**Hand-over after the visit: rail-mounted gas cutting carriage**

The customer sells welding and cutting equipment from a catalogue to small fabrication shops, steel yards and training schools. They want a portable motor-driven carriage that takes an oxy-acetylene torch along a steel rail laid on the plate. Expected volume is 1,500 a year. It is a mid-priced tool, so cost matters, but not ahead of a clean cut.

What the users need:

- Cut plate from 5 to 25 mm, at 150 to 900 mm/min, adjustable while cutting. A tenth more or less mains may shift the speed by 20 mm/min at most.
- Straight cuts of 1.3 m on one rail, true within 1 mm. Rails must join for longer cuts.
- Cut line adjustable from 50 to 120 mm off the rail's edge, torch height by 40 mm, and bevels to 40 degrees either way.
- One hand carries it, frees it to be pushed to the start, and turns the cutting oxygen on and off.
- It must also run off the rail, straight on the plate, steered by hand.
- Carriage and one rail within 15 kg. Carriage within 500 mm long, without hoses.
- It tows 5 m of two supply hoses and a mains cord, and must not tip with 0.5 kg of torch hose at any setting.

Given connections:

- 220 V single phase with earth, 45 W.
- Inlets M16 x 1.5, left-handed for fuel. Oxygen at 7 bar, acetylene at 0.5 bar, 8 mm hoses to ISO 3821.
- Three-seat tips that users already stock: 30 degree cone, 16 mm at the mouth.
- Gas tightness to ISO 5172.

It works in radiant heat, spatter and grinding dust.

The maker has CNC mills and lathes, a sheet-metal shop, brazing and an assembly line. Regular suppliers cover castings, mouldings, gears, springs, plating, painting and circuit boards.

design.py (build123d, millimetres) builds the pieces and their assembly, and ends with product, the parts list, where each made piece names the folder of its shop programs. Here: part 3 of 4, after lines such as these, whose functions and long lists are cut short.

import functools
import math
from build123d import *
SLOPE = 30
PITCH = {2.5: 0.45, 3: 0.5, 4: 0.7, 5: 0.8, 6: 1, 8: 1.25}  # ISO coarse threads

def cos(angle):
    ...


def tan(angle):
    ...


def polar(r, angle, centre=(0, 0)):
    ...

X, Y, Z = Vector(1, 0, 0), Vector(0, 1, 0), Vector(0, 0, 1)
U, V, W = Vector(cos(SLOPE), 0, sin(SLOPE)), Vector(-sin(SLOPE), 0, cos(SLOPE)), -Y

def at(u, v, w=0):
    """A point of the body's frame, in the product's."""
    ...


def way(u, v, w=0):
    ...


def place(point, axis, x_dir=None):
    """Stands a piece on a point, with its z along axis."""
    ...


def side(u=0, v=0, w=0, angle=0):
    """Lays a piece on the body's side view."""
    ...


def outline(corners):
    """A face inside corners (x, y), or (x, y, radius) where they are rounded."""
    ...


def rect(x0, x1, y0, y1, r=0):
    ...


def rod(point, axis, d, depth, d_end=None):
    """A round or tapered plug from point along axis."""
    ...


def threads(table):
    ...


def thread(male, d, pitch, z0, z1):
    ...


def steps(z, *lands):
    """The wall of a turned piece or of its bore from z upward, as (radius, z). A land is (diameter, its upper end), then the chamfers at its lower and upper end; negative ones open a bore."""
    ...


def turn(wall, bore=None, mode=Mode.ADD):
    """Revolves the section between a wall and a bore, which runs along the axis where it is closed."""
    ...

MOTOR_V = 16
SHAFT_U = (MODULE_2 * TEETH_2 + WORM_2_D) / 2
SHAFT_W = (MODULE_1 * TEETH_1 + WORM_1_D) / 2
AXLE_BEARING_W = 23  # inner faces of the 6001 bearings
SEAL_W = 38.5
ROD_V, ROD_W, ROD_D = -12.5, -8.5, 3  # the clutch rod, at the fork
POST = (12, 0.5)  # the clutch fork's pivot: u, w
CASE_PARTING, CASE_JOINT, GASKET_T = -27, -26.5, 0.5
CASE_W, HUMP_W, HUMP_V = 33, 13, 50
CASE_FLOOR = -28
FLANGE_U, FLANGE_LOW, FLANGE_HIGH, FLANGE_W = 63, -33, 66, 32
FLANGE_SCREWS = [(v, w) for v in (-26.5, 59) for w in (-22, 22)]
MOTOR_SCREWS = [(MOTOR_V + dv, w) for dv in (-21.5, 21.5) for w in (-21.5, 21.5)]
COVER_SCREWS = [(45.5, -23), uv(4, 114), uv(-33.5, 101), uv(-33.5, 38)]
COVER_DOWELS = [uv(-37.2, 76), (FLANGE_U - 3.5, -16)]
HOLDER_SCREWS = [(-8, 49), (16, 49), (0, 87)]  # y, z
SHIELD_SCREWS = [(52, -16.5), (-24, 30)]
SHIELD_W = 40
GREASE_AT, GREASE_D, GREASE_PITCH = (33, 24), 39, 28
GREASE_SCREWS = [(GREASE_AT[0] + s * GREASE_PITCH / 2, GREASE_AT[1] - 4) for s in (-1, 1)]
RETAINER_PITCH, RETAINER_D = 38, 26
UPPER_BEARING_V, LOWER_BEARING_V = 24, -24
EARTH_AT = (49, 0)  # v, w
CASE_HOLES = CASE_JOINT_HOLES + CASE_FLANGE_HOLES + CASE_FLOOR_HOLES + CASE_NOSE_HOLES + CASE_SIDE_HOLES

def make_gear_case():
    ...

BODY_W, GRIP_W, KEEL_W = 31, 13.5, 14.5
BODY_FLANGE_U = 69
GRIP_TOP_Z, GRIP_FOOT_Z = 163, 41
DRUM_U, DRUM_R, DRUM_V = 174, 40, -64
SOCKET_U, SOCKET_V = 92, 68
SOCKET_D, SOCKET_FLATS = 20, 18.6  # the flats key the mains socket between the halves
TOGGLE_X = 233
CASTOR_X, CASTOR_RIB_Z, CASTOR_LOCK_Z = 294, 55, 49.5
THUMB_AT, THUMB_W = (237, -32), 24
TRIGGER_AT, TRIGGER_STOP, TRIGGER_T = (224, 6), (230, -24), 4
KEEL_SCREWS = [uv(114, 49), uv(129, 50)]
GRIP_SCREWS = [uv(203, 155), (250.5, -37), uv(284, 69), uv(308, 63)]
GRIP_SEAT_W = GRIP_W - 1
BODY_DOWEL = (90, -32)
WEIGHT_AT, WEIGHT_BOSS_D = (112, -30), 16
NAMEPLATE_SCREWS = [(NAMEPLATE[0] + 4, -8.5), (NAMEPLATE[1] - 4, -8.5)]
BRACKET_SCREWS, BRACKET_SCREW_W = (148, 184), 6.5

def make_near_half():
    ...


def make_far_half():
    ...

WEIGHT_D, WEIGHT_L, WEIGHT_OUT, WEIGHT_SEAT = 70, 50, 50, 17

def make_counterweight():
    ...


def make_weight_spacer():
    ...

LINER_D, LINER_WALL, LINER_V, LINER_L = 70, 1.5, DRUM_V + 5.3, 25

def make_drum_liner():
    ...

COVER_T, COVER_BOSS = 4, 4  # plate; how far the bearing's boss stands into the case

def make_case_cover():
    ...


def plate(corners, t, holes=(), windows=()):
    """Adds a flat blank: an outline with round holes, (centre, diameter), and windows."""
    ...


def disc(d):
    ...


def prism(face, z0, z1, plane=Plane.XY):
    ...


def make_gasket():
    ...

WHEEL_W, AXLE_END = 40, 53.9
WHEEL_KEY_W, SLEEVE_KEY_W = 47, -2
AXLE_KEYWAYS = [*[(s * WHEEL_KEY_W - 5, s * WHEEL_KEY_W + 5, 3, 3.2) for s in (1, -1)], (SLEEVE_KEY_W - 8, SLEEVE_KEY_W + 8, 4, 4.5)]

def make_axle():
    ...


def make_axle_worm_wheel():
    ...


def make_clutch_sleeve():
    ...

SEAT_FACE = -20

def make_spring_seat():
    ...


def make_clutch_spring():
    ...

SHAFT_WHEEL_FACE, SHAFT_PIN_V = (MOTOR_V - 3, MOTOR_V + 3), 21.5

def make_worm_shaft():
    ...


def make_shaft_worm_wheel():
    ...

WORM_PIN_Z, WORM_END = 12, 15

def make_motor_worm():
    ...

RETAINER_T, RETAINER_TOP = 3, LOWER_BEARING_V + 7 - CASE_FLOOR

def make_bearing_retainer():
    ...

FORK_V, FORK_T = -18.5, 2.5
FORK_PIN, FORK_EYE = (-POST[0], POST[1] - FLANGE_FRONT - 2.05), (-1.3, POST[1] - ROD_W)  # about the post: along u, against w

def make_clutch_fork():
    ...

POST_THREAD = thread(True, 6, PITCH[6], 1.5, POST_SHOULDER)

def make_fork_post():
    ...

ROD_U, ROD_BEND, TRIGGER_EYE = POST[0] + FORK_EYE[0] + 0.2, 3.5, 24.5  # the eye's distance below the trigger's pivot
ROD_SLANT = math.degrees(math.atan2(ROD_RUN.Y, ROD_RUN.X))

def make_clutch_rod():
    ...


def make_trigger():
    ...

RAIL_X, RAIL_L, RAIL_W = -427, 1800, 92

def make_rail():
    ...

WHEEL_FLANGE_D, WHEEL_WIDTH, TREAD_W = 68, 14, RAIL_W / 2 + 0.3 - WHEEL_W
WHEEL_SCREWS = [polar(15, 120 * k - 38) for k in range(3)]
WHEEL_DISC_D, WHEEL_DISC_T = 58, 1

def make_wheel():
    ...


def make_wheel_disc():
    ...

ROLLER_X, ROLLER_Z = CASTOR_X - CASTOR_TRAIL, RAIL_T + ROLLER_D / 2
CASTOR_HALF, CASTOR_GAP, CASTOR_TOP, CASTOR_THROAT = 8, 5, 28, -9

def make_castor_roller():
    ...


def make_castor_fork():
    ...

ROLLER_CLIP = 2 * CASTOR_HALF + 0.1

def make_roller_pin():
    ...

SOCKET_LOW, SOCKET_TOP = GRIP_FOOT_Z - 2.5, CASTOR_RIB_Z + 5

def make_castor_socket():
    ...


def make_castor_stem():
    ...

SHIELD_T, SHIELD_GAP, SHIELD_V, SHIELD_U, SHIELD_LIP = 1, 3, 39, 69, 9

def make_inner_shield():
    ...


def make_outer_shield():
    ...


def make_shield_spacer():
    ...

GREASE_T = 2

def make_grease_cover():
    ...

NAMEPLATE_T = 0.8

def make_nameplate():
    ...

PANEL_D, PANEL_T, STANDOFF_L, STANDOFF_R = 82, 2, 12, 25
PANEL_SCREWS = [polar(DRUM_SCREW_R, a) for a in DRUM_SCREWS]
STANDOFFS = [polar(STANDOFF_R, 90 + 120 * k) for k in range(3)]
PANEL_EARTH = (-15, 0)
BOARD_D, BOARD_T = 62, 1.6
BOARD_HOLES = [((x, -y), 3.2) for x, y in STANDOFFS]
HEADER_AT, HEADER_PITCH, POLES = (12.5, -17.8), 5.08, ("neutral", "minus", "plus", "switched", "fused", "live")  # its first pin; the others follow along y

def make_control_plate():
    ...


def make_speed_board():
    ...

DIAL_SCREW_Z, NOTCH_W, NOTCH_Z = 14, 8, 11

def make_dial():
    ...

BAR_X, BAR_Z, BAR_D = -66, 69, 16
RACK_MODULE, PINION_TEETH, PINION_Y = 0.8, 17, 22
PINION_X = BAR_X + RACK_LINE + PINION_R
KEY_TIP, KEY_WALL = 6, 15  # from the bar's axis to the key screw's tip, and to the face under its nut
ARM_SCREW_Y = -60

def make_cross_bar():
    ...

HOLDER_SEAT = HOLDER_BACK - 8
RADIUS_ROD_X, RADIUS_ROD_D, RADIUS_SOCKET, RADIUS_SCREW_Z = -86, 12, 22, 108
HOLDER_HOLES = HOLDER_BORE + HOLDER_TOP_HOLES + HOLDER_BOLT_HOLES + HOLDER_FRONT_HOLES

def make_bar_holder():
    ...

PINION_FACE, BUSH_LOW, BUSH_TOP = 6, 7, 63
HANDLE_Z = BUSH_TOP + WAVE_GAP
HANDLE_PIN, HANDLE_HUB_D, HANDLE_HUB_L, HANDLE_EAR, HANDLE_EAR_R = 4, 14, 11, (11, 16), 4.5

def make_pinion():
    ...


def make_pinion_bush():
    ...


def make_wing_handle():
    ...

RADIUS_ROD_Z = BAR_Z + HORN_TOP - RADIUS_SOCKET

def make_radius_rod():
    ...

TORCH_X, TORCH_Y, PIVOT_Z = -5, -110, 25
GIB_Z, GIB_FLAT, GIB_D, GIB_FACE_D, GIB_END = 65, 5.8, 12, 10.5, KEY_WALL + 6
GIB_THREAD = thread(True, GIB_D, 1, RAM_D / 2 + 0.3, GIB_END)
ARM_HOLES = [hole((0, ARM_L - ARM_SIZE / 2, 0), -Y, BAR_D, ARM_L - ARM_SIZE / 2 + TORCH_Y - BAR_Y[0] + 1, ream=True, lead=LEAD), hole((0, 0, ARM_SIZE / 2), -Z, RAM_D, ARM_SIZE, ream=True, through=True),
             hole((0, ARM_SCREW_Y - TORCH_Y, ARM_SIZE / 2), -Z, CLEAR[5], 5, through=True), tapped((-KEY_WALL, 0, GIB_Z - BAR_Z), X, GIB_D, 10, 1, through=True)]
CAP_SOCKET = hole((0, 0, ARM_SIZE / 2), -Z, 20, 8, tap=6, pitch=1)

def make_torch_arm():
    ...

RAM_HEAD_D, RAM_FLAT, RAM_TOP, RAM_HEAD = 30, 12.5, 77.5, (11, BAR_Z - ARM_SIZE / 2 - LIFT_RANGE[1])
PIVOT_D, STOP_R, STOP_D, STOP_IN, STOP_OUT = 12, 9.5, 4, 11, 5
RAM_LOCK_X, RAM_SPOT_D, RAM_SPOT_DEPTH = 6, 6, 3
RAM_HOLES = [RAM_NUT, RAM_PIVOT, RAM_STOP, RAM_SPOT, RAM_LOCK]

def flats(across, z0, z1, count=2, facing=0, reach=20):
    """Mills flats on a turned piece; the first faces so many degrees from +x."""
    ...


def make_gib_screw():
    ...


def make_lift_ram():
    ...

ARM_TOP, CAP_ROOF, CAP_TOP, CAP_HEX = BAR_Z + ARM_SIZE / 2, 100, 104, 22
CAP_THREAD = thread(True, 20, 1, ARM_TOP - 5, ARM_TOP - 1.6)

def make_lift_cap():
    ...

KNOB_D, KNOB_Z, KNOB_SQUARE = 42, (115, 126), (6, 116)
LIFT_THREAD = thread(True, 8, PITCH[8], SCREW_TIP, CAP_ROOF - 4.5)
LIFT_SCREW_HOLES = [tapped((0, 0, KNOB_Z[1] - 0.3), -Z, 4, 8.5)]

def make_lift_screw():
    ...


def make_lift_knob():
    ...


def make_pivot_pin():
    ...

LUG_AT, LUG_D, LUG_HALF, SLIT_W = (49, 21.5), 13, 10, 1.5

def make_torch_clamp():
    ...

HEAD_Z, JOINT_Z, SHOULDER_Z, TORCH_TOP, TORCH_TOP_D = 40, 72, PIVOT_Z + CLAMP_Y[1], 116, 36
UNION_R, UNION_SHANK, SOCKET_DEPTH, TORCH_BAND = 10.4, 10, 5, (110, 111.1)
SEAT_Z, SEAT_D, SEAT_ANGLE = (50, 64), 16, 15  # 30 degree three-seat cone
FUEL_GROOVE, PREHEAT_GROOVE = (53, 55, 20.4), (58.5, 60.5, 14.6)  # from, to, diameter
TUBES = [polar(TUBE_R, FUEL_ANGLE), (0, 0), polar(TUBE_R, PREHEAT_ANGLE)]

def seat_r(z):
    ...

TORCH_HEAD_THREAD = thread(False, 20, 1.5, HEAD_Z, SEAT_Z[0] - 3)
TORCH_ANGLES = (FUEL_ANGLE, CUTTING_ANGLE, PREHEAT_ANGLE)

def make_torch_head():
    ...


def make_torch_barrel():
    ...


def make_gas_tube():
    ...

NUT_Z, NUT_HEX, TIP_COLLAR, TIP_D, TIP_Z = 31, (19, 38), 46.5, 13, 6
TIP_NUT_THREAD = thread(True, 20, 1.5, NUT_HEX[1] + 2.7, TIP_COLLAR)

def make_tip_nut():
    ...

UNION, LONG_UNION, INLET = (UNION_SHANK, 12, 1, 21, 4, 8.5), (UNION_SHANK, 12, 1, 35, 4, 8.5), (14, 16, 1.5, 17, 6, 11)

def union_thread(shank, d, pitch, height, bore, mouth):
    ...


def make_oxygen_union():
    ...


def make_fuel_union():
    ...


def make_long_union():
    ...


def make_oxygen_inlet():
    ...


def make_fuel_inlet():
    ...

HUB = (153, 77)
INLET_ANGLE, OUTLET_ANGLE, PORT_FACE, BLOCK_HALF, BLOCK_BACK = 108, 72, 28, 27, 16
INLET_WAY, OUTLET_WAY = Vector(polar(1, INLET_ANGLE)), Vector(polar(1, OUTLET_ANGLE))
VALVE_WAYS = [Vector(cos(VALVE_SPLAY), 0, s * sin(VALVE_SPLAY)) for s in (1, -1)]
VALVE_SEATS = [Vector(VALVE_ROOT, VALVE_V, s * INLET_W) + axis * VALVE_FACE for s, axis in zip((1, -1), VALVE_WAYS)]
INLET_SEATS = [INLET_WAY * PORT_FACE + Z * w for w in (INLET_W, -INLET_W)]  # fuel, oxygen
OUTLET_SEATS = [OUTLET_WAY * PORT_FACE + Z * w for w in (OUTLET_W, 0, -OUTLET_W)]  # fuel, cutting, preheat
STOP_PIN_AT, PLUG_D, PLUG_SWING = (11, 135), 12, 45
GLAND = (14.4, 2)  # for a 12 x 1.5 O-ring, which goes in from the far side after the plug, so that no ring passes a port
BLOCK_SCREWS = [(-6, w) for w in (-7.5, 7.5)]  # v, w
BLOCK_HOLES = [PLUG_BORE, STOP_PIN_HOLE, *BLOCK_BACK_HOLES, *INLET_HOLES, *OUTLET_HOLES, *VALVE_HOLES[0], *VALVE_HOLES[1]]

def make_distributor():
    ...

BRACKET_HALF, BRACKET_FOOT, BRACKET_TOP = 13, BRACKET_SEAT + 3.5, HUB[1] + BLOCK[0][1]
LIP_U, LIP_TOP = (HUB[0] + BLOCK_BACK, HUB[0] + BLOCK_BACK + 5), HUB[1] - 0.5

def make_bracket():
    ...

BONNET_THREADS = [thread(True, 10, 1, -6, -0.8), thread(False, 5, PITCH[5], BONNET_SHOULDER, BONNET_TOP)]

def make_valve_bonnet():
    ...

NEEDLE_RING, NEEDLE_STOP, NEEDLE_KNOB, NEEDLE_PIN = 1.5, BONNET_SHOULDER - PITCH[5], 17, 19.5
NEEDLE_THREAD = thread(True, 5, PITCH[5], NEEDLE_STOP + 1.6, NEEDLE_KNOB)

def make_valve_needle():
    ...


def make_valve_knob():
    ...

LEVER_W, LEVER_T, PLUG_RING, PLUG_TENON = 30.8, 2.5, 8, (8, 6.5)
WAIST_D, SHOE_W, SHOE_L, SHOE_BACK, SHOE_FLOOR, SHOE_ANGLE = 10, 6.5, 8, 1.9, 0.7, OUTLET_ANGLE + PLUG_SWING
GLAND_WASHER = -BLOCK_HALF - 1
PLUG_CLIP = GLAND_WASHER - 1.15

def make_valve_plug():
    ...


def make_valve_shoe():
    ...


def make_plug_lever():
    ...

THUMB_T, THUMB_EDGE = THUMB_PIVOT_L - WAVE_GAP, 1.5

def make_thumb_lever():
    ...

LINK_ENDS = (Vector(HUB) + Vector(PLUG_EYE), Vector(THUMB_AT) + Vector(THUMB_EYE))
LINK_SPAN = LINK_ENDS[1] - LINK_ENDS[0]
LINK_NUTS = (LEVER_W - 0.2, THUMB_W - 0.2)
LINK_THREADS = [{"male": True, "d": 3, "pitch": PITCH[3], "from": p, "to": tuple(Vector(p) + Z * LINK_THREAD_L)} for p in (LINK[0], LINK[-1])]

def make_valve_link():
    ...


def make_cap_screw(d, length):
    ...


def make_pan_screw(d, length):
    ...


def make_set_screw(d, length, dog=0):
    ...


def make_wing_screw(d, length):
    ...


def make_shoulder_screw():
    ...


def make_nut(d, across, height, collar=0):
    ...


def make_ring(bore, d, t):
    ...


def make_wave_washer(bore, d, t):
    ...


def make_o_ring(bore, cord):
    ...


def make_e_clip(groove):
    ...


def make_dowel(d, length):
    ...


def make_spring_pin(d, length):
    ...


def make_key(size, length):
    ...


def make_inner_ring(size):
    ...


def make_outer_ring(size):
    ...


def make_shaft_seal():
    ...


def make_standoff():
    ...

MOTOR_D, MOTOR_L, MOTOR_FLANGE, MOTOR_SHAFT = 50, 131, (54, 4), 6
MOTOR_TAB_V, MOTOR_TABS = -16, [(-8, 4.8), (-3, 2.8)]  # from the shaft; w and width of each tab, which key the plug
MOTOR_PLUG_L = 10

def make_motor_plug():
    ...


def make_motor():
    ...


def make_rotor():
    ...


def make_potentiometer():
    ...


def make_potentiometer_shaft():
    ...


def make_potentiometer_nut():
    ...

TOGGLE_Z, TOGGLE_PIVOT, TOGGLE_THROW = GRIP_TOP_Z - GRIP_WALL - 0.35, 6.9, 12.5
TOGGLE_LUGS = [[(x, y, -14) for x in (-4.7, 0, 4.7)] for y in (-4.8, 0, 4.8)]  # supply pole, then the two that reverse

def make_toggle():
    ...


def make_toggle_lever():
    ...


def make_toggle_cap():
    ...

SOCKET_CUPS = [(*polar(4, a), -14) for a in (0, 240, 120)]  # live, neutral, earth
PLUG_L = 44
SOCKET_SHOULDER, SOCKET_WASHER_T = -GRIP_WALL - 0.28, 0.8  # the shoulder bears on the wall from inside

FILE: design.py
def make_socket():
    with BuildPart() as socket:
        turn(steps(-9, (SOCKET_D, SOCKET_SHOULDER - 2, 0.5), (25, SOCKET_SHOULDER, 0.5), (SOCKET_D, 13, 0, 0.5)))
        flats(SOCKET_FLATS, SOCKET_SHOULDER, SOCKET_WASHER_T, facing=90)
        add(rod((0, 0, 4), Z, 15.2, 9), mode=Mode.SUBTRACT)
        add([rod(p, Z, 2.5, 5) for p in SOCKET_CUPS] + [rod((x, y, 4), Z, 2.5, 7) for x, y, _ in SOCKET_CUPS])
    return socket.part


def make_cord_plug():
    with BuildPart() as plug:
        turn(steps(5, (23.5, 11, 0.5), (22, 15, 0, 1), (17, 22), (23, 34, 1, 1), (15, PLUG_L, 0, 1)))
        turn(steps(5, (20, 13)), steps(5, (15, 13)), mode=Mode.SUBTRACT)
        add([rod((x, y, 5), Z, 2.55, 7) for x, y, _ in SOCKET_CUPS], mode=Mode.SUBTRACT)
        flats(20.5, 22, 34, 6)
        add(prism(rect(-10, 10, -4, 4, 2), 36, 42))
        add([rod((s * 7, -6, 39), Y, 4.5, 12) for s in (-1, 1)])
    return plug.part


def make_mains_plug():
    with BuildPart() as plug:
        turn([(18, 0), (18.5, 19), (17, 28, 6), (7, 40, 8), (5, 56)])
        add([rod((s * 9.5, 0, 0), -Z, 4.8, 19) for s in (-1, 1)])
    return plug.part


HEADER_H, BOARD_PLUG_TOP = 12, 22


def pole_row(margin, y0, y1):
    return rect(-margin, (len(POLES) - 1) * HEADER_PITCH + margin, y0, y1)


def make_board_header():
    with BuildPart() as header:
        add([prism(pole_row(3.5, -3.8, 4.8), 0, HEADER_H), prism(pole_row(0, 4.8, 5.3), 4.5, 6)])
        add(prism(pole_row(2.55, -2.8, 3.8), 3.7, HEADER_H), mode=Mode.SUBTRACT)
    return header.part


def make_board_plug():
    with BuildPart() as plug:
        add([prism(pole_row(2.55, -2.8, 3.8), 3.7, HEADER_H), prism(pole_row(2.55, -3.8, 11.2), HEADER_H, BOARD_PLUG_TOP)])
        add(prism([(5.4, HEADER_H), (5.4, 4.4), (4.9, 4), (5.4, 2.5), (6.2, 2.5), (6.2, HEADER_H)], 4 * HEADER_PITCH, 5 * HEADER_PITCH, Plane.YZ))  # latch
        add([rod((k * HEADER_PITCH, 11.2, 17), -Y, 3.6, 2) for k in range(len(POLES))], mode=Mode.SUBTRACT)
    return plug.part


TOOTHED_T, TAG_T, TAG_BARREL = 0.5, 0.75, 1.65


def make_earth_tag():
    with BuildPart() as tag:
        plate(disc(8), TAG_T, [((0, 0), 4.3)])
        add(prism(rect(3, 6.8, -1.4, 1.4), 0, TAG_T))
        add(prism(Pos(0, TAG_BARREL) * disc(3.3).cut(disc(1.8)).face(), 6.2, 11, Plane.YZ))
    return tag.part


def make_cutting_tip():
    cone = [(seat_r(z) - sunk, z) for z0, z1, _ in (FUEL_GROOVE, PREHEAT_GROOVE) for z, sunk in ((z0, 0), (z0, 1), (z1, 1), (z1, 0))]
    with BuildPart() as tip:
        turn([(4, TIP_Z), (TIP_D / 2, TIP_Z + 12, 20), (TIP_D / 2, TIP_COLLAR), (8.75, TIP_COLLAR), (8.75, SEAT_Z[0] - 0.5), *[(seat_r(z), z) for z in (SEAT_Z[0] - 0.5,)], *cone, (seat_r(SEAT_Z[1]), SEAT_Z[1])],
             steps(TIP_Z, (1.2, TIP_Z + 12), (2.5, SEAT_Z[1])))
        # six preheat flames; each draws oxygen from the upper groove and fuel from the lower
        for k in range(6):
            add(rod((*polar(2.7, 60 * k), TIP_Z), Z, 1.2, PREHEAT_GROOVE[1] - TIP_Z), mode=Mode.SUBTRACT)
            add([rod((*polar(2.7, 60 * k), z0 + 1), polar(1, 60 * k), 1, 5) for z0, _, _ in (FUEL_GROOVE, PREHEAT_GROOVE)], mode=Mode.SUBTRACT)
    return tip.part


HOSE_D, SUPPLY_D, FERRULE_TOP, SUPPLY_NUT_TOP, HOSE_CLIP_Z = 11, 14, 23, 5, 14
SUPPLY_BORE, BARBS, BARB_PITCH, TAIL_TOP = 8, 3, 6, 27


def make_hose_end(size, across, fuel=False):
    """A union nut on its tail, seated on the union's cone at z = 0; the small size has a crimped ferrule, the large one barbs."""
    _, d, _, _, bore, mouth = size
    top = TAIL_TOP if size == INLET else FERRULE_TOP
    barbs = [p for k in range(BARBS, 0, -1) for p in ((SUPPLY_BORE / 2, top - k * BARB_PITCH), (SUPPLY_BORE / 2 + 0.4, top - k * BARB_PITCH))]
    ferrule = steps(SUPPLY_NUT_TOP, (8, 8), (13.5, 12, 1), (12.8, 13), (13.5, 16), (12.8, 17), (13.5, FERRULE_TOP, 0, 0.4))
    tail = [(SUPPLY_BORE / 2, SUPPLY_NUT_TOP), *barbs, (SUPPLY_BORE / 2 - 0.3, top)] if size == INLET else ferrule
    notch = [(across / cos(30), -2.5, 0.9), (across, -1.5), (across / cos(30), SUPPLY_NUT_TOP, 0, 1.2)] if fuel else [(across / cos(30), SUPPLY_NUT_TOP, 0.9, 1.2)]
    nose = -(mouth - bore - 1) / 2 / tan(30)
    with BuildPart() as end:
        turn([*steps(-8, *notch), *tail], [(d / 2, -8), (d / 2, 0.5), (mouth / 2 + 0.5 * tan(30), 0.5), (bore / 2 + 0.5, nose), (bore / 2 - 0.2, nose), (bore / 2 - 0.2, top)])
        flats(across, -8, SUPPLY_NUT_TOP, 6)
    return end.part


def make_supply_hose():
    return make_ring(SUPPLY_BORE, SUPPLY_D, TAIL_TOP - SUPPLY_NUT_TOP)


def make_hose_clip():
    with BuildPart() as clip:
        turn(steps(0, (SUPPLY_D + 0.6, 8)), steps(0, (SUPPLY_D - 0.8, 8)))
        add(prism(rect(SUPPLY_D / 2, SUPPLY_D / 2 + 6, -5, 5, 1.5), 0, 8))
        add(rod((SUPPLY_D / 2 + 3.2, 5, 4), Y, 6, 4))
    return clip.part


def make_hose_tape():
    with BuildPart() as tape:
        plate([(*polar(HOSE_D / 2 / cos(30) + 0.1 + 2 * (HOSE_D / 2 + 0.6), 120 * k), HOSE_D / 2 + 0.6) for k in range(3)], 13,
              windows=[outline([(*polar(HOSE_D / 2 / cos(30) + 0.1 + HOSE_D, 120 * k), HOSE_D / 2) for k in range(3)])])
    return tape.part


# ================================================================ where the groups stand
BODY = side()
CROSS_SHAFT, MOTOR = place(at(SHAFT_U, 0, SHAFT_W), V, -U), place(at(FLANGE_U, MOTOR_V), U, V)
FORK_AT = place(at(POST[0], FORK_V, POST[1]), V, U)
WHEELS = [place(at(0, 0, s * WHEEL_W), W * s, U) for s in (1, -1)]
PANEL, BOARD = place(at(DRUM_U, DRUM_V), -V, U), place(at(DRUM_U, DRUM_V + STANDOFF_L), V, U)
TOGGLE, SOCKET, CASTOR = Pos(TOGGLE_X, 0, TOGGLE_Z), place(at(SOCKET_U, SOCKET_V), V, U), Pos(CASTOR_X, 0, 0)
EARTH, PLATE_EARTH = place(at(FLANGE_U, *EARTH_AT), U, -W), PANEL * place((*PANEL_EARTH, 0), -Z, -X)
HEADER = BOARD * Location((*HEADER_AT, BOARD_T), 90)
PINION, LIFT, TORCH = Pos(PINION_X, PINION_Y, BAR_Z), Pos(BAR_X, TORCH_Y, 0), Pos(TORCH_X, TORCH_Y, 0)
KEY, GIB_AT = place((BAR_X, 0, BAR_Z), -X), place((BAR_X, TORCH_Y, GIB_Z), -X)
BALANCE = place(at(*WEIGHT_AT, -KEEL_W), -W)
MANIFOLD = side(*HUB)
VALVES = [MANIFOLD * place(seat, axis) for seat, axis in zip(VALVE_SEATS, VALVE_WAYS)]  # fuel, preheat
INLETS = [MANIFOLD * place(seat, INLET_WAY) for seat in INLET_SEATS]  # fuel, oxygen
OUTLETS = [MANIFOLD * place(seat, OUTLET_WAY) for seat in OUTLET_SEATS]  # fuel, cutting, preheat
TORCH_PORTS = [TORCH * Pos(*polar(UNION_R, a), TORCH_TOP) for a in TORCH_ANGLES]  # fuel, cutting, preheat
SQUARE = Rot(0, 0, 30)  # the unions are brazed with their flats in line, for a spanner from the side
INLET_ENDS = [p * Pos(0, 0, INLET[3]) for p in INLETS]
OUTLET_ENDS = [p * Pos(0, 0, size[3]) for p, size in zip(OUTLETS, (UNION, LONG_UNION, UNION))]
TORCH_ENDS = [p * Pos(0, 0, UNION[3]) for p in TORCH_PORTS]
TAPE = place((33, -119, 361), (2, 9, 3), (15, -6, 8))
MAINS_PLUG = place((-60, 245, 18.5), (-1, 0, 0))
LINK_ANGLE = math.degrees(math.atan2(LINK_SPAN.Y, LINK_SPAN.X))


def spot(frame, *point):
    return (frame * Pos(*point)).position


def axis_of(frame, axis=Z):
    return spot(frame, *axis) - frame.position


def seated(u, v, w, axis):
    return place(at(u, v, w), axis)


if __name__ == "__main__":
    cap_m4, pan_m3, pan_m4, earth_tag, toothed = make_cap_screw(4, 12), make_pan_screw(3, 6), make_pan_screw(4, 12), make_earth_tag(), make_ring(4.3, 8, TOOTHED_T)
    wheel, wheel_disc, seal, wheel_key, spacer = make_wheel(), make_wheel_disc(), make_shaft_seal(), make_key(3, 10), make_shield_spacer()
    needle, bonnet, valve_knob, oxygen_union, fuel_union = make_valve_needle(), make_valve_bonnet(), make_valve_knob(), make_oxygen_union(), make_fuel_union()
    thin_nut, wave_washer, wing_m5, cap_m5 = make_nut(6, 10, 3), make_wave_washer(8.2, 14, 0.15), make_wing_screw(5, 10), make_cap_screw(5, 12)
    oxygen_end, fuel_end, small_pin, pan_m4_short = make_hose_end(UNION, 14), make_hose_end(UNION, 14, True), make_spring_pin(1.5, 8), make_pan_screw(4, 8)
    assembly = Compound(children=[
        Pos(RAIL_X, 0, 0) * make_rail(),  # Rail-1
        BODY * make_gear_case(),  # Gear case-1
        side(w=CASE_PARTING) * make_case_cover(),  # Case cover-1
        side(w=CASE_PARTING) * make_gasket(),  # Gasket-1
        *[seated(*p, CASE_PARTING - COVER_T, -W) * pan_m4 for p in COVER_SCREWS],  # Cover screw
        *[side(*p, CASE_PARTING - COVER_T + 0.5) * make_dowel(3, 10) for p in COVER_DOWELS],  # Cover dowel
        side(*GREASE_AT, CASE_W) * make_grease_cover(),  # Grease cover-1
        *[side(*p, CASE_W + GREASE_T) * make_pan_screw(3, 5) for p in GREASE_SCREWS],  # Grease cover screw
        *[seated(0, 0, s * SEAL_W, -W * s) * seal for s in (1, -1)],  # Axle seal
        *[seated(0, 0, s * AXLE_BEARING_W, W * s) * make_outer_ring(6001) for s in (1, -1)],  # Axle bearing outer ring
        *[seated(0, 0, s * AXLE_BEARING_W, W * s) * make_inner_ring(6001) for s in (1, -1)],  # Axle bearing inner ring
        BODY * make_axle(),  # Axle-1
        BODY * make_axle_worm_wheel(),  # Axle worm wheel-1
        BODY * make_clutch_sleeve(),  # Clutch sleeve-1
        place(at(AXLE_KEYWAYS[2][3], 0, SLEEVE_KEY_W), U, W) * make_key(4, 16),  # Sleeve key-1
        side(w=SEAT_FACE) * make_clutch_spring(),  # Clutch spring-1
        BODY * make_spring_seat(),  # Spring seat-1
        *[place(at(AXLE_KEYWAYS[0][3], 0, s * WHEEL_KEY_W), U, W) * wheel_key for s in (1, -1)],  # Wheel key
        *[p * wheel for p in WHEELS],  # Wheel
        *[p * Pos(0, 0, WHEEL_WIDTH) * wheel_disc for p in WHEELS],  # Wheel disc
        *[p * Pos(0, 0, WHEEL_WIDTH + WHEEL_DISC_T) * make_pan_screw(4, 10) for p in WHEELS],  # Axle screw
        *[p * Pos(*q, WHEEL_WIDTH + WHEEL_DISC_T) * pan_m3 for p in WHEELS for q in WHEEL_SCREWS],  # Disc screw
        CROSS_SHAFT * make_worm_shaft(),  # Worm shaft-1
        CROSS_SHAFT * Rot(0, 0, -90) * make_shaft_worm_wheel(),  # Shaft worm wheel-1
        CROSS_SHAFT * place((5, 0, SHAFT_PIN_V), X) * make_spring_pin(2, 10),  # Worm wheel pin-1
        *[CROSS_SHAFT * Pos(0, 0, v) * make_outer_ring(608) for v in (UPPER_BEARING_V, LOWER_BEARING_V)],  # Shaft bearing outer ring
        *[CROSS_SHAFT * Pos(0, 0, v) * make_inner_ring(608) for v in (UPPER_BEARING_V, LOWER_BEARING_V)],  # Shaft bearing inner ring
        CROSS_SHAFT * Pos(0, 0, CASE_FLOOR) * make_bearing_retainer(),  # Bearing retainer-1
        *[seated(SHAFT_U + s * RETAINER_PITCH / 2, CASE_FLOOR - RETAINER_T, SHAFT_W, -V) * make_cap_screw(3, 10) for s in (-1, 1)],  # Retainer screw
        MOTOR * make_motor(),  # Motor-1
        MOTOR * make_rotor(),  # Motor rotor-1
        MOTOR * make_motor_plug(),  # Motor plug-1
        place(at(SHAFT_U, MOTOR_V), U, W) * make_motor_worm(),  # Motor worm-1
        seated(SHAFT_U + WORM_PIN_Z, MOTOR_V, 4, W) * small_pin,  # Worm pin-1
        *[seated(FLANGE_U + MOTOR_FLANGE[1], v, w, U) * make_cap_screw(4, 10) for v, w in MOTOR_SCREWS],  # Motor screw
        *[p * toothed for p in (EARTH, PLATE_EARTH)],  # Toothed washer
        *[p * Pos(0, 0, TOOTHED_T) * earth_tag for p in (EARTH, PLATE_EARTH)],  # Earth tag
        EARTH * Pos(0, 0, TOOTHED_T + TAG_T) * pan_m4_short,  # Earth screw-1
        place(at(POST[0], CASE_FLOOR, POST[1]), V, U) * make_fork_post(),  # Fork post-1
        FORK_AT * make_clutch_fork(),  # Clutch fork-1
        FORK_AT * Pos(*FORK_PIN) * make_dowel(4, 6),  # Fork pin-1
        FORK_AT * Pos(0, 0, FORK_T + 0.15) * Rot(0, 0, -90) * make_e_clip(3.2),  # Fork clip-1
        side(ROD_U, ROD_V, ROD_W, ROD_SLANT) * make_clutch_rod(),  # Clutch rod-1
        side(*TRIGGER_AT, -TRIGGER_T / 2) * make_trigger(),  # Trigger-1
        *[side(*p, -9) * make_dowel(3, 18) for p in (TRIGGER_AT, TRIGGER_STOP)],  # Trigger pin
        side(w=SHIELD_W) * make_inner_shield(),  # Inner shield-1

        *[side(*p, SHIELD_W + SHIELD_T) * spacer for p in SHIELD_SCREWS],  # Shield spacer
        side(w=SHIELD_W + SHIELD_T + SHIELD_GAP) * make_outer_shield(),  # Outer shield-1
        *[side(*p, SHIELD_W + 2 * SHIELD_T + SHIELD_GAP) * make_pan_screw(4, 10) for p in SHIELD_SCREWS],  # Shield screw
        BODY * make_near_half(),  # Near half-1
        BODY * make_far_half(),  # Far half-1
        *[seated(BODY_FLANGE_U, v, w, U) * cap_m4 for v, w in FLANGE_SCREWS],  # Flange screw
        side(*BODY_DOWEL, -8) * make_dowel(3, 16),  # Body dowel-1
        seated(DRUM_U, LINER_V, 0, V) * make_drum_liner(),  # Drum liner-1
        BALANCE * make_weight_spacer(),  # Weight spacer-1
        BALANCE * Pos(0, 0, WEIGHT_OUT) * make_counterweight(),  # Counterweight-1
        BALANCE * Pos(0, 0, WEIGHT_OUT + WEIGHT_SEAT) * make_cap_screw(8, 80),  # Weight screw-1
        *[side(*p, KEEL_W if p in KEEL_SCREWS else GRIP_SEAT_W) * make_pan_screw(4, 20) for p in KEEL_SCREWS + GRIP_SCREWS],  # Body screw
        side(w=BODY_W) * make_nameplate(),  # Nameplate-1
        *[side(*p, BODY_W + NAMEPLATE_T) * make_pan_screw(2.5, 4) for p in NAMEPLATE_SCREWS],  # Nameplate screw
        TOGGLE * make_toggle(),  # Toggle switch-1
        TOGGLE * make_toggle_lever(),  # Toggle lever-1
        TOGGLE * make_toggle_cap(),  # Toggle cap-1
        Pos(TOGGLE_X, 0, GRIP_TOP_Z) * thin_nut,  # Toggle nut-1
        SOCKET * make_socket(),  # Mains socket-1
        SOCKET * make_ring(SOCKET_D + 0.3, 26, SOCKET_WASHER_T),  # Socket washer-1
        SOCKET * Pos(0, 0, SOCKET_WASHER_T) * make_nut(SOCKET_D, 24, 3),  # Socket nut-1
        SOCKET * make_cord_plug(),  # Cord plug-1
        MAINS_PLUG * make_mains_plug(),  # Mains plug-1
        PANEL * make_control_plate(),  # Control plate-1
        *[PANEL * Pos(*p, PANEL_T) * pan_m3 for p in PANEL_SCREWS],  # Control plate screw
        *[PANEL * Pos(*p, -STANDOFF_L) * make_standoff() for p in STANDOFFS],  # Standoff
        *[PANEL * Pos(*p, PANEL_T) * pan_m3 for p in STANDOFFS[1:]],  # Standoff screw
        PANEL * Pos(*STANDOFFS[0], PANEL_T) * spacer,  # Dial stop spacer-1
        PANEL * Pos(*STANDOFFS[0], PANEL_T + SHIELD_GAP) * make_cap_screw(3, 10),  # Dial stop screw-1
        PLATE_EARTH * place(-Z * PANEL_T, -Z) * pan_m4_short,  # Plate earth screw-1
        PLATE_EARTH * Pos(0, 0, TOOTHED_T + TAG_T) * make_nut(4, 7, 3.2),  # Plate earth nut-1
        BOARD * make_speed_board(),  # Speed board-1
        HEADER * make_board_header(),  # Board header-1
        HEADER * make_board_plug(),  # Board plug-1
        *[BOARD * Pos(*p, BOARD_T) * pan_m3 for p, _ in BOARD_HOLES],  # Board screw
        PANEL * make_potentiometer(),  # Potentiometer-1
        PANEL * make_potentiometer_shaft(),  # Potentiometer shaft-1
        PANEL * make_potentiometer_nut(),  # Potentiometer nut-1
        PANEL * make_dial(),  # Dial-1
        PANEL * place((0, 6.5, DIAL_SCREW_Z), Y) * make_set_screw(3, 5),  # Dial screw-1
        CASTOR * make_castor_socket(),  # Castor socket-1
        CASTOR * make_castor_stem(),  # Castor stem-1
        CASTOR * Pos(0, 0, SOCKET_TOP + 0.15) * make_e_clip(6),  # Stem clip-1
        CASTOR * place((0, 0, 0), W) * make_castor_fork(),  # Castor fork-1
        place((ROLLER_X, 0, ROLLER_Z), Y) * make_castor_roller(),  # Castor roller-1
        place((ROLLER_X, -CASTOR_HALF, ROLLER_Z), Y) * make_roller_pin(),  # Roller pin-1
        place((ROLLER_X, ROLLER_CLIP - CASTOR_HALF + 0.05, ROLLER_Z), Y) * make_e_clip(4),  # Roller clip-1
        place((CASTOR_X, -13.98, CASTOR_LOCK_Z), W, (1, 0, -1)) * make_wing_screw(4, 10),  # Castor lock screw-1
        place((BAR_X, 0, BAR_Z), W) * make_bar_holder(),  # Bar holder-1
        *[place((BAR_X + HOLDER_SEAT, y, z), -X) * make_cap_screw(5, 16) for y, z in HOLDER_SCREWS],  # Holder screw
        place((BAR_X, 0, BAR_Z), Y) * make_cross_bar(),  # Cross bar-1
        KEY * Pos(0, 0, KEY_TIP + 12) * make_set_screw(6, 12, 3),  # Key screw-1
        KEY * Pos(0, 0, KEY_WALL) * thin_nut,  # Key nut-1
        PINION * Rot(0, 0, 180) * make_pinion(),  # Pinion-1
        PINION * make_pinion_bush(),  # Pinion bush-1
        PINION * Pos(0, 0, BUSH_TOP) * wave_washer,  # Pinion wave washer-1
        PINION * place((0, 0, HANDLE_Z), X, Y) * make_wing_handle(),  # Wing handle-1
        PINION * place((6, 0, HANDLE_Z + HANDLE_PIN), X) * make_spring_pin(2.5, 12),  # Handle pin-1
        Pos(RADIUS_ROD_X, PINION_Y, RADIUS_ROD_Z) * make_radius_rod(),  # Radius rod-1
        place((RADIUS_ROD_X - RADIUS_ROD_D / 2 - 10, PINION_Y, RADIUS_SCREW_Z), -X, Z) * wing_m5,  # Radius rod screw-1
        LIFT * Pos(0, 0, BAR_Z) * make_torch_arm(),  # Torch arm-1
        Pos(BAR_X, ARM_SCREW_Y, ARM_TOP) * make_pan_screw(5, 16),  # Arm screw-1
        LIFT * make_lift_ram(),  # Lift ram-1
        GIB_AT * make_gib_screw(),  # Gib screw-1
        GIB_AT * Pos(0, 0, KEY_WALL) * make_nut(GIB_D, 17, 4),  # Gib nut-1
        LIFT * make_lift_cap(),  # Lift cap-1
        LIFT * make_lift_screw(),  # Lift screw-1
        LIFT * Pos(0, 0, CAP_TOP) * wave_washer,  # Lift wave washer-1
        LIFT * make_lift_knob(),  # Lift knob-1
        LIFT * Pos(0, 0, KNOB_Z[1]) * make_ring(4.3, 9, 0.8),  # Knob washer-1
        LIFT * Pos(0, 0, KNOB_Z[1] + 0.8) * pan_m4_short,  # Knob screw-1
        LIFT * place((RAM_FLAT - STOP_IN, 0, PIVOT_Z - STOP_R), X) * make_dowel(STOP_D, STOP_IN + STOP_OUT),  # Bevel stop pin-1
        LIFT * place((RAM_LOCK_X, -PIVOT_D / 2 - 9.98, PIVOT_Z), -Y, (1, 0, -1)) * wing_m5,  # Bevel screw-1
        LIFT * place((-RAM_FLAT, 0, PIVOT_Z), X) * make_pivot_pin(),  # Pivot pin-1
        TORCH * place((0, 0, PIVOT_Z), W) * make_torch_clamp(),  # Torch clamp-1
        TORCH * place((LUG_HALF, -LUG_AT[1], PIVOT_Z + LUG_AT[0]), X, (0, 2, 1)) * make_wing_screw(6, 20),  # Clamp screw-1
        TORCH * make_torch_head(),  # Torch head-1
        TORCH * make_torch_barrel(),  # Torch barrel-1
        *[TORCH * Pos(*p) * make_gas_tube() for p in TUBES],  # Gas tube
        TORCH * make_cutting_tip(),  # Cutting tip-1
        TORCH * make_tip_nut(),  # Tip nut-1
        *[p * SQUARE * fuel_union for p in (OUTLETS[0], TORCH_PORTS[0])],  # Fuel union
        *[p * SQUARE * oxygen_union for p in (OUTLETS[2], *TORCH_PORTS[1:])],  # Oxygen union
        OUTLETS[1] * SQUARE * make_long_union(),  # Long union-1
        INLETS[0] * SQUARE * make_fuel_inlet(),  # Fuel inlet-1
        INLETS[1] * SQUARE * make_oxygen_inlet(),  # Oxygen inlet-1
        *[p * fuel_end for p in (OUTLET_ENDS[0], TORCH_ENDS[0])],  # Fuel hose end
        *[p * oxygen_end for p in OUTLET_ENDS[1:] + TORCH_ENDS[1:]],  # Oxygen hose end
        INLET_ENDS[0] * make_hose_end(INLET, 19, True),  # Fuel supply end-1
        INLET_ENDS[1] * make_hose_end(INLET, 19),  # Oxygen supply end-1
        INLET_ENDS[0] * Pos(0, 0, SUPPLY_NUT_TOP) * make_supply_hose(),  # Fuel hose-1
        INLET_ENDS[1] * Pos(0, 0, SUPPLY_NUT_TOP) * make_supply_hose(),  # Oxygen hose-1
        *[p * Pos(0, 0, HOSE_CLIP_Z) * make_hose_clip() for p in INLET_ENDS],  # Hose clip
        TAPE * make_hose_tape(),  # Hose tape-1
        BODY * make_bracket(),  # Bracket-1
        *[seated(u, BRACKET_FOOT, -BRACKET_SCREW_W, V) * cap_m5 for u in BRACKET_SCREWS],  # Bracket screw
        MANIFOLD * make_distributor(),  # Distributor-1
        *[seated(LIP_U[1], HUB[1] + v, w, U) * cap_m5 for v, w in BLOCK_SCREWS],  # Block screw
        *[p * make_ring(10, 13.5, 1) for p in VALVES],  # Bonnet seal
        *[p * bonnet for p in VALVES],  # Valve bonnet
        *[p * needle for p in VALVES],  # Valve needle
        VALVES[0] * Pos(0, 0, NEEDLE_RING) * make_o_ring(4, 1.5),  # Fuel O-ring-1
        VALVES[1] * Pos(0, 0, NEEDLE_RING) * make_o_ring(4, 1.5),  # Preheat O-ring-1
        VALVES[0] * valve_knob,  # Fuel knob-1
        VALVES[1] * valve_knob,  # Preheat knob-1
        *[p * place((4, 0, NEEDLE_PIN), X) * small_pin for p in VALVES],  # Knob pin
        MANIFOLD * make_valve_plug(),  # Valve plug-1
        MANIFOLD * Pos(0, 0, PLUG_RING) * make_o_ring(9, 1.5),  # Plug O-ring-1
        MANIFOLD * Pos(0, 0, GLAND[1] / 2 - BLOCK_HALF) * make_o_ring(PLUG_D, 1.5),  # Gland O-ring-1
        MANIFOLD * Pos(0, 0, GLAND_WASHER) * make_ring(PLUG_D + 0.1, 18, 1),  # Gland washer-1
        MANIFOLD * Rot(0, 0, SHOE_ANGLE) * make_valve_shoe(),  # Valve shoe-1
        MANIFOLD * Rot(0, 0, SHOE_ANGLE) * place(X * (SHOE_FLOOR + SHOE_BACK) / 2, X) * make_o_ring(3, 1.5),  # Shoe O-ring-1
        MANIFOLD * Pos(0, 0, PLUG_CLIP) * make_e_clip(9),  # Plug clip-1
        MANIFOLD * Pos(*polar(*STOP_PIN_AT), LEVER_W + LEVER_T - 12) * make_dowel(3, 12),  # Plug stop pin-1
        MANIFOLD * Pos(0, 0, LEVER_W) * make_plug_lever(),  # Plug lever-1
        MANIFOLD * Pos(0, 0, LEVER_W + LEVER_T) * make_ring(4.3, 9, 0.8),  # Lever washer-1
        MANIFOLD * Pos(0, 0, LEVER_W + LEVER_T + 0.8) * pan_m4_short,  # Lever screw-1
        side(*THUMB_AT, THUMB_W, -SLOPE) * make_thumb_lever(),  # Thumb lever-1
        side(*THUMB_AT, THUMB_W + THUMB_T) * wave_washer,  # Thumb wave washer-1
        side(*THUMB_AT, THUMB_W) * make_shoulder_screw(),  # Thumb screw-1
        side(LINK_ENDS[0].X, LINK_ENDS[0].Y, 0, LINK_ANGLE) * make_valve_link(),  # Valve link-1
        *[seated(p.X, p.Y, w, -W) * make_nut(3, 5.5, 2.4, 4) for p, w in zip(LINK_ENDS, LINK_NUTS)],  # Link nut
    ])

    def copies(name, count):
        return [f"{name}-{k + 1}" for k in range(count)]

    def made(name, material, finish, listed=(), folder=None):
        return {name: {"folder": folder or name.lower().replace(" ", "_"), "material": material, "finish": finish, **({"threads": list(listed)} if listed else {})}}

    def bought(what, *names, **more):
        return {name: {"bought": what, **more} for name in names}

    def wing_screw(d, length, grams, *names):
        return bought(f"wing screw M{d} x {length}, DIN 316, zinc steel", *names, material="malleable iron and steel 4.6", finish="zinc steel", grams=grams, threads=[thread(True, d, PITCH[d], -length, 0)])

    def spring_pin(size, grams, *names):
        return bought(f"slotted spring pin ISO 8752 {size}", *names, material="spring steel", finish="oiled spring steel", grams=grams)

    def hose_end(what, size, grams, *names):
        return bought(what, *names, material="brass", finish="brass", grams=grams, threads=[thread(False, size[1], size[2], -8, 0)])

    def joint(name, kind, on, moves, point, axis, span=None, **more):
        return {"name": name, "type": kind, "on": on, "moves": moves, "at": tuple(point), "axis": tuple(axis), **({"range": list(span)} if span else {}), **more}

    def put(names, direction=None, travel=30, **more):
        return {"put": [names] if isinstance(names, str) else names, **({"from": tuple(direction), "travel": travel} if direction else {}), **more}

    def led(names, *moves):
        return put(names, path=[tuple(m) for m in moves])

    def group(name, *moves):
        return {"group": name, "steps": list(moves)}

    def cable(d, finish, first, between, last=None, bodies=()):
        """first and last are (point, direction); the direction at a point between follows its neighbours, unless it is given likewise."""
        points, given = zip(*[p if isinstance(p, tuple) and len(p) == 2 else (Vector(p), None) for p in (first, *between, *([last] if last else []))])
        following = [None, *[(b - p).normalized() + (p - a).normalized() for a, p, b in zip(points, points[1:], points[2:])], points[-1] - points[-2]]
        ways = [b if a is None else a for a, b in zip(given, following)]
        on = [*bodies, *["carriage"] * len(points)]
        return {"d": d, "finish": finish, "through": [[body, tuple(p), tuple(w.normalized())] for body, p, w in zip(on, points, ways)]}

    def torch_hose(k, colour, corner, rising, falling):
        taped = [(spot(TAPE, *polar(HOSE_D / 2 / cos(30) + 0.1, corner), z), axis_of(TAPE)) for z in (0, 13)]
        return cable(HOSE_D, f"{colour} rubber", (spot(TORCH_ENDS[k], 0, 0, FERRULE_TOP), Z), [*rising, *taped, *falling], (spot(OUTLET_ENDS[k], 0, 0, FERRULE_TOP), -axis_of(OUTLETS[k])), ["torch", "torch"])

    def supply_hose(k, colour, trail):
        return cable(SUPPLY_D, f"{colour} rubber", (spot(INLET_ENDS[k], 0, 0, TAIL_TOP), axis_of(INLETS[k])), trail)

    def wire(colour, first, between, last):
        return cable(1.7 if colour == "green" else 1.4, f"{colour} plastic", first, between, last)

    def lug(pole, k, leaving=True):
        return spot(TOGGLE, *TOGGLE_LUGS[pole][k]), -Z if leaving else Z

    def to_plug(colour, first, between, name):
        """It ends in a loop on the near side of the clutch rod, so that the control plate comes out far enough to unplug."""
        k = POLES.index(name)
        end, w = spot(HEADER, k * HEADER_PITCH, 0, BOARD_PLUG_TOP), 15 - 2.6 * k
        loop = [at(u, v, w) for u, v in ((206, -2), (196, -12.4), (169, -12.4), (164, -17.4), (169, -22.4))]
        return wire(colour, first, [*between, *loop, end + way(-5, 5.5)], (end, -V))

    def tag(frame):
        return spot(frame, 11, 0, TOOTHED_T + TAG_BARREL), -axis_of(frame, X)

    def cup(k):
        return spot(SOCKET, *SOCKET_CUPS[k]), -V

    def over_fence(pole, k, lane):
        """From a lug of the toggle over the trigger's fence; the six wires are laced side by side, and lie in the far half."""
        start, w = lug(pole, k)[0], -1.8 - 1.45 * lane
        return [(start.X - 5.5, (start.Y - w) / 2, start.Z - 5.5), *[at(u, v, w) for u, v in ((245, -12), (241.9, 2), (239.4, 7.2), (231, 16), (220, 18))]]

    def to_board(colour, pole, k, lane, name):
        return to_plug(colour, lug(pole, k), [*over_fence(pole, k, lane), at(210, 12, 5 - 2 * lane)], name)

    def to_motor(colour, pole, lane):
        w = MOTOR_TABS[2 - pole][0]
        return wire(colour, lug(pole, 0), [*over_fence(pole, 0, lane), at(212, 9, w)], (spot(MOTOR, MOTOR_TAB_V, w, MOTOR_L + MOTOR_PLUG_L), -U))

    def jumper(a, b):
        return wire("grey", lug(*a), [(lug(*a)[0] + lug(*b)[0]) / 2 - Z * 5.5], lug(*b, False))

    ALUMINIUM, DIE_CAST, BRASS, STEEL, SHEET, STAINLESS = "aluminium 6061-T6", "aluminium A380", "brass C360", "free-cutting steel 11SMnPb30", "steel DC01", "stainless steel 303"
    GEAR_STEEL, MOTOR_NAME, TOGGLE_NAME = "case-hardening steel 16MnCr5", "permanent-magnet DC motor 110 V, 30 W, 4200 rpm, with thermal cut-out", "toggle switch M6, on-off-on, 3PDT, 3 A 250 V"
    POT_NAME, SOCKET_NAME = "mains potentiometer 16 mm, 100k linear, 500 V, insulation tested at 2 kV, nylon D shaft 20, M7", "metal mains connector, 3 pins, 250 V 5 A, M20"
    VALVE_AXES = [axis_of(p) for p in VALVES]
    BODIES = {
        "axle": ["Axle-1", "Sleeve key-1", "Clutch spring-1", "Spring seat-1", *copies("Axle bearing inner ring", 2), *copies("Wheel key", 2), *copies("Wheel", 2), *copies("Wheel disc", 2), *copies("Axle screw", 2), *copies("Disc screw", 6)],
        "sleeve": ["Clutch sleeve-1"],
        "worm wheel": ["Axle worm wheel-1"],
        "cross shaft": ["Worm shaft-1", "Shaft worm wheel-1", "Worm wheel pin-1", *copies("Shaft bearing inner ring", 2)],
        "rotor": ["Motor rotor-1", "Motor worm-1", "Worm pin-1"],
        "fork": ["Clutch fork-1", "Fork pin-1"],
        "rod": ["Clutch rod-1"],
        "trigger": ["Trigger-1"],
        "castor": ["Castor stem-1", "Stem clip-1", "Castor fork-1", "Roller pin-1", "Roller clip-1"],
        "roller": ["Castor roller-1"],
        "toggle": ["Toggle lever-1", "Toggle cap-1"],
        "dial": ["Potentiometer shaft-1", "Dial-1", "Dial screw-1"],
        "pinion": ["Pinion-1", "Pinion wave washer-1", "Wing handle-1", "Handle pin-1"],
        "bar": ["Cross bar-1", "Torch arm-1", "Arm screw-1", "Lift cap-1", "Gib screw-1", "Gib nut-1"],
        "lift screw": ["Lift screw-1", "Lift wave washer-1", "Lift knob-1", "Knob washer-1", "Knob screw-1"],
        "ram": ["Lift ram-1", "Bevel stop pin-1", "Bevel screw-1"],
        "clamp": ["Torch clamp-1", "Pivot pin-1", "Clamp screw-1"],
        "torch": ["Torch barrel-1", "Torch head-1", *copies("Gas tube", 3), "Cutting tip-1", "Tip nut-1", "Fuel union-2", "Oxygen union-2", "Oxygen union-3", "Fuel hose end-2", "Oxygen hose end-3", "Oxygen hose end-4"],
        "fuel needle": ["Valve needle-1", "Fuel O-ring-1", "Fuel knob-1", "Knob pin-1"],
        "preheat needle": ["Valve needle-2", "Preheat O-ring-1", "Preheat knob-1", "Knob pin-2"],
        "plug": ["Valve plug-1", "Plug O-ring-1", "Gland washer-1", "Valve shoe-1", "Shoe O-ring-1", "Plug clip-1", "Plug lever-1", "Lever washer-1", "Lever screw-1"],
        "link": ["Valve link-1", *copies("Link nut", 2)],
        "thumb lever": ["Thumb lever-1"],
    }
    CARRIAGE = [
        "Gear case-1", "Case cover-1", "Gasket-1", *copies("Cover screw", 4), *copies("Cover dowel", 2), "Grease cover-1", *copies("Grease cover screw", 2), *copies("Axle seal", 2), *copies("Axle bearing outer ring", 2),
        *copies("Shaft bearing outer ring", 2), "Bearing retainer-1", *copies("Retainer screw", 2), "Motor-1", *copies("Motor screw", 4), *copies("Toothed washer", 2), *copies("Earth tag", 2), "Earth screw-1", "Fork post-1", "Fork clip-1", *copies("Trigger pin", 2),
        "Inner shield-1", *copies("Shield spacer", 2), "Outer shield-1", *copies("Shield screw", 2), "Near half-1", "Far half-1", *copies("Flange screw", 4), "Body dowel-1", *copies("Body screw", 6), "Nameplate-1",
        *copies("Nameplate screw", 2), "Toggle switch-1", "Toggle nut-1", "Mains socket-1", "Socket washer-1", "Socket nut-1", "Cord plug-1", "Mains plug-1", "Control plate-1", *copies("Control plate screw", 4), *copies("Standoff", 3),
        *copies("Standoff screw", 2), "Dial stop spacer-1", "Dial stop screw-1", "Plate earth screw-1", "Plate earth nut-1", "Board header-1", "Board plug-1", "Motor plug-1", "Drum liner-1", "Weight spacer-1", "Counterweight-1", "Weight screw-1",
        "Speed board-1", *copies("Board screw", 3), "Potentiometer-1", "Potentiometer nut-1", "Castor socket-1", "Castor lock screw-1", "Bar holder-1", *copies("Holder screw", 3), "Key screw-1",
        "Key nut-1", "Pinion bush-1", "Radius rod-1", "Radius rod screw-1", "Fuel union-1", "Oxygen union-1", "Long union-1", "Fuel inlet-1", "Oxygen inlet-1", "Fuel hose end-1", *copies("Oxygen hose end", 2),
        "Fuel supply end-1", "Oxygen supply end-1", "Fuel hose-1", "Oxygen hose-1", *copies("Hose clip", 2), "Hose tape-1", "Bracket-1", *copies("Bracket screw", 2), "Distributor-1", *copies("Block screw", 2), "Gland O-ring-1", *copies("Bonnet seal", 2),
        *copies("Valve bonnet", 2), "Plug stop pin-1", "Thumb wave washer-1", "Thumb screw-1"]

    product = {
        "name": "Rail-mounted gas cutting carriage",
        "yearly": 1500,
        "pieces": {
            **made("Rail", "mild steel S235", "black paint"),
            **made("Gear case", DIE_CAST, "aluminium", threads(CASE_HOLES)),
            **made("Case cover", DIE_CAST, "aluminium"),
            **made("Gasket", "card", "grey card"),
            **made("Grease cover", "brass C260", "brass"),
            **made("Near half", DIE_CAST, "aluminium"),
            **made("Far half", DIE_CAST, "aluminium"),
            **made("Counterweight", "mild steel S235", "#3f8a5a paint"),
            **made("Weight spacer", STEEL, "zinc steel"),
            **made("Drum liner", "phenolic laminate", "black plastic"),
            **made("Nameplate", "aluminium 5052-H32", "black paint"),
            **made("Inner shield", "stainless steel 304", "stainless steel"),
            **made("Outer shield", "stainless steel 304", "stainless steel"),
            **made("Shield spacer", STAINLESS, "stainless steel"),
            **made("Dial stop spacer", STAINLESS, "stainless steel", folder="shield_spacer"),
            **made("Axle", "steel C45", "bright steel"),
            **made("Axle worm wheel", "phosphor bronze", "bronze"),
            **made("Clutch sleeve", GEAR_STEEL, "bright steel"),
            **made("Clutch spring", "spring steel", "oiled spring steel"),
            **made("Spring seat", STEEL, "bright steel"),
            **made("Worm shaft", GEAR_STEEL, "bright steel"),
            **made("Shaft worm wheel", "phosphor bronze", "bronze"),
            **made("Motor worm", GEAR_STEEL, "bright steel"),
            **made("Bearing retainer", ALUMINIUM, "aluminium"),
            **made("Fork post", STEEL, "zinc steel", [POST_THREAD]),
            **made("Clutch fork", SHEET, "zinc steel"),
            **made("Clutch rod", "steel C45", "zinc steel"),
            **made("Trigger", "brass C260", "brass"),
            **made("Wheel", "steel C45", "zinc steel"),
            **made("Wheel disc", "stainless steel 304", "stainless steel"),
            **made("Castor socket", BRASS, "nickel"),
            **made("Castor stem", STEEL, "nickel"),
            **made("Castor fork", STEEL, "nickel"),
            **made("Castor roller", STAINLESS, "stainless steel"),
            **made("Roller pin", STEEL, "nickel"),
            **made("Control plate", "aluminium 5052-H32", "aluminium"),
            **made("Speed board", "FR4", "green"),
            **made("Dial", ALUMINIUM, "aluminium"),
            **made("Bar holder", ALUMINIUM, "aluminium", threads(HOLDER_HOLES)),
            **made("Cross bar", STAINLESS, "stainless steel"),
            **made("Pinion", STEEL, "nickel"),
            **made("Pinion bush", BRASS, "chrome"),
            **made("Wing handle", "zinc", "chrome"),
            **made("Radius rod", "mild steel S235", "zinc steel"),
            **made("Torch arm", ALUMINIUM, "aluminium", threads([CAP_SOCKET, *ARM_HOLES])),
            **made("Lift ram", BRASS, "brass", threads(RAM_HOLES)),
            **made("Gib screw", STAINLESS, "stainless steel", [GIB_THREAD]),
            **made("Lift cap", BRASS, "brass", [CAP_THREAD]),
            **made("Lift screw", STAINLESS, "stainless steel", [LIFT_THREAD, *threads(LIFT_SCREW_HOLES)]),
            **made("Lift knob", ALUMINIUM, "aluminium"),
            **made("Pivot pin", STAINLESS, "stainless steel"),
            **made("Torch clamp", "brass CC754S", "brass"),
            **made("Torch head", BRASS, "brass", [TORCH_HEAD_THREAD]),
            **made("Torch barrel", BRASS, "brass"),
            **made("Gas tube", "brass C272", "brass"),
            **made("Tip nut", BRASS, "brass", [TIP_NUT_THREAD]),
            **made("Oxygen union", BRASS, "brass", [union_thread(*UNION)]),
            **made("Fuel union", BRASS, "brass", [union_thread(*UNION)]),  # every fuel thread is left-handed
            **made("Long union", BRASS, "brass", [union_thread(*LONG_UNION)]),
            **made("Oxygen inlet", BRASS, "brass", [union_thread(*INLET)]),
            **made("Fuel inlet", BRASS, "brass", [union_thread(*INLET)]),
            **made("Distributor", BRASS, "brass", threads(BLOCK_HOLES)),
            **made("Bracket", ALUMINIUM, "aluminium"),
            **made("Valve bonnet", BRASS, "brass", BONNET_THREADS),
            **made("Valve needle", STAINLESS, "stainless steel", [NEEDLE_THREAD]),
            **made("Fuel knob", ALUMINIUM, "#8c1c18 anodised aluminium", folder="valve_knob"),
            **made("Preheat knob", ALUMINIUM, "aluminium", folder="valve_knob"),
            **made("Valve plug", STAINLESS, "stainless steel"),
            **made("Valve shoe", "PTFE", "white plastic"),
            **made("Plug lever", SHEET, "zinc steel"),
            **made("Thumb lever", ALUMINIUM, "aluminium"),
            **made("Valve link", "steel C45", "zinc steel", LINK_THREADS),
            # screws and the fork post go in with thread locker, but for the earth screws, those set by hand and those on the distributor
            **bought("ISO7045 M2.5x4", "Nameplate screw"),
            **bought("ISO7045 M3x5", "Grease cover screw"),
            **bought("ISO7045 M3x6", "Disc screw", "Control plate screw", "Standoff screw", "Board screw"),
            **bought("ISO7045 M4x8", "Knob screw", "Lever screw", "Earth screw", "Plate earth screw"),
            **bought("ISO7045 M4x10", "Shield screw", "Axle screw"),
            **bought("ISO7045 M4x12", "Cover screw"),
            **bought("ISO7045 M4x20", "Body screw"),
            **bought("ISO7045 M5x16", "Arm screw"),
            **bought("ISO4762 M3x10", "Retainer screw", "Dial stop screw"),
            **bought("ISO4762 M4x10", "Motor screw"),
            **bought("ISO4762 M4x12", "Flange screw", finish="zinc steel"),
            **bought("ISO4762 M5x12", "Bracket screw", "Block screw", finish="zinc steel"),
            **bought("ISO4762 M5x16", "Holder screw", finish="zinc steel"),
            **bought("ISO4762 M8x80", "Weight screw", finish="zinc steel"),
            **bought("ISO4026 M3x5", "Dial screw"),
            **bought("dog-point set screw M6 x 12, ISO 4028", "Key screw", material="steel", finish="blackened steel", grams=1.8, threads=[thread(True, 6, PITCH[6], -9, 0)]),
            **bought("shoulder screw 8 x 10, M6, ISO 7379, 12.9", "Thumb screw", material="alloy steel 12.9", finish="zinc flake steel", grams=11.1, threads=[thread(True, 6, PITCH[6], -2.6, -11)]),
            **wing_screw(4, 10, 3.5, "Castor lock screw"),
            **wing_screw(5, 10, 7.4, "Radius rod screw", "Bevel screw"),
            **wing_screw(6, 20, 15, "Clamp screw"),
            **bought("ISO4032 M4", "Plate earth nut"),
            **bought("ISO4035 M6", "Key nut"),
            **bought("ISO4035 M6x0.75", "Toggle nut"),
            **bought("thin panel nut M12x1, hexagon 17, 4 thick, brass", "Gib nut", material="brass", finish="nickel", grams=4.95, threads=[thread(False, GIB_D, 1, 0, 4)]),
            **bought("ISO10511 M3", "Link nut"),
            **bought("ISO7089 M4", "Knob washer", "Lever washer"),
            **bought("shim ring 12 x 18 x 1, steel, DIN 988", "Gland washer", material="steel strip, cold rolled", finish="steel", grams=1.11),
            **bought("wave spring washer 8 x 14 x 0.15, for 8 mm shaft, 25 N", "Pinion wave washer", "Lift wave washer", "Thumb wave washer", material="spring steel", finish="bright steel", grams=0.119, flexible=True),
            **bought("DIN6799 3.2", "Fork clip"),
            **bought("DIN6799 4", "Roller clip"),
            **bought("DIN6799 6", "Stem clip"),
            **bought("DIN6799 9", "Plug clip"),
            **bought("ISO2338 3x10", "Cover dowel"),
            **bought("ISO2338 3x16", "Body dowel"),
            **bought("ISO2338 3x18", "Trigger pin"),
            **bought("ISO2338 4x6", "Fork pin"),
            **bought("hardened dowel pin ISO 8734 3 x 12, m6", "Plug stop pin", material="bearing steel 100Cr6", finish="bright steel", grams=0.66),
            **bought("hardened dowel pin ISO 8734 4 x 16, m6", "Bevel stop pin", material="bearing steel 100Cr6", finish="bright steel", grams=1.57),
            **spring_pin("1.5 x 8, heavy duty, 1.58 kN", 0.066, "Worm pin", "Knob pin"),
            **spring_pin("2 x 10, heavy duty, 2.82 kN", 0.146, "Worm wheel pin"),
            **spring_pin("2.5 x 12, heavy duty, 4.38 kN", 0.274, "Handle pin"),
            **bought("parallel key DIN6885 A 3 x 3 x 10, steel C45", "Wheel key", material="steel C45", finish="bright steel", grams=0.66),
            **bought("parallel key DIN6885 A 4 x 4 x 16, steel C45", "Sleeve key", material="steel C45", finish="bright steel", grams=1.9),
            **bought("BEARING 6001", "Axle bearing outer ring", "Axle bearing inner ring"),
            **bought("BEARING 608", "Shaft bearing outer ring", "Shaft bearing inner ring"),
            **bought("rotary shaft seal 12 x 22 x 7, type A, nbr", "Axle seal", material="rubber", finish="black rubber", grams=4.1),
            **bought("ORING 3x1.5", "Shoe O-ring", material="FKM rubber"),
            **bought("ORING 4x1.5", "Preheat O-ring", material="FKM rubber"),
            **bought("ORING 9x1.5", "Plug O-ring", material="FKM rubber"),
            **bought("ORING 12x1.5", "Gland O-ring", material="FKM rubber"),
            **bought("ORING 4x1.5", "Fuel O-ring", material="EPDM rubber"),  # it bears the acetone that acetylene carries
            **bought("flat sealing ring DIN 7603 10 x 13.5 x 1, vulcanised fibre, for M10", "Bonnet seal", material="vulcanised fibre", finish="#8a3a2a plastic", grams=0.08),
            **bought("brass hexagon pillar M3 x 12, tapped through", "Standoff", material="brass", finish="brass", grams=2.11, threads=[thread(False, 3, PITCH[3], 0, STANDOFF_L)]),
            **bought(MOTOR_NAME, "Motor", material="steel", finish="black paint", grams=720),
            **bought(MOTOR_NAME, "Motor rotor", material="steel", finish="bright steel", grams=480),
            **bought("keyed tab plug, 2 poles, 2.8 and 4.8 mm, 250 V 6 A", "Motor plug", material="PA6", finish="white plastic", grams=1.5),
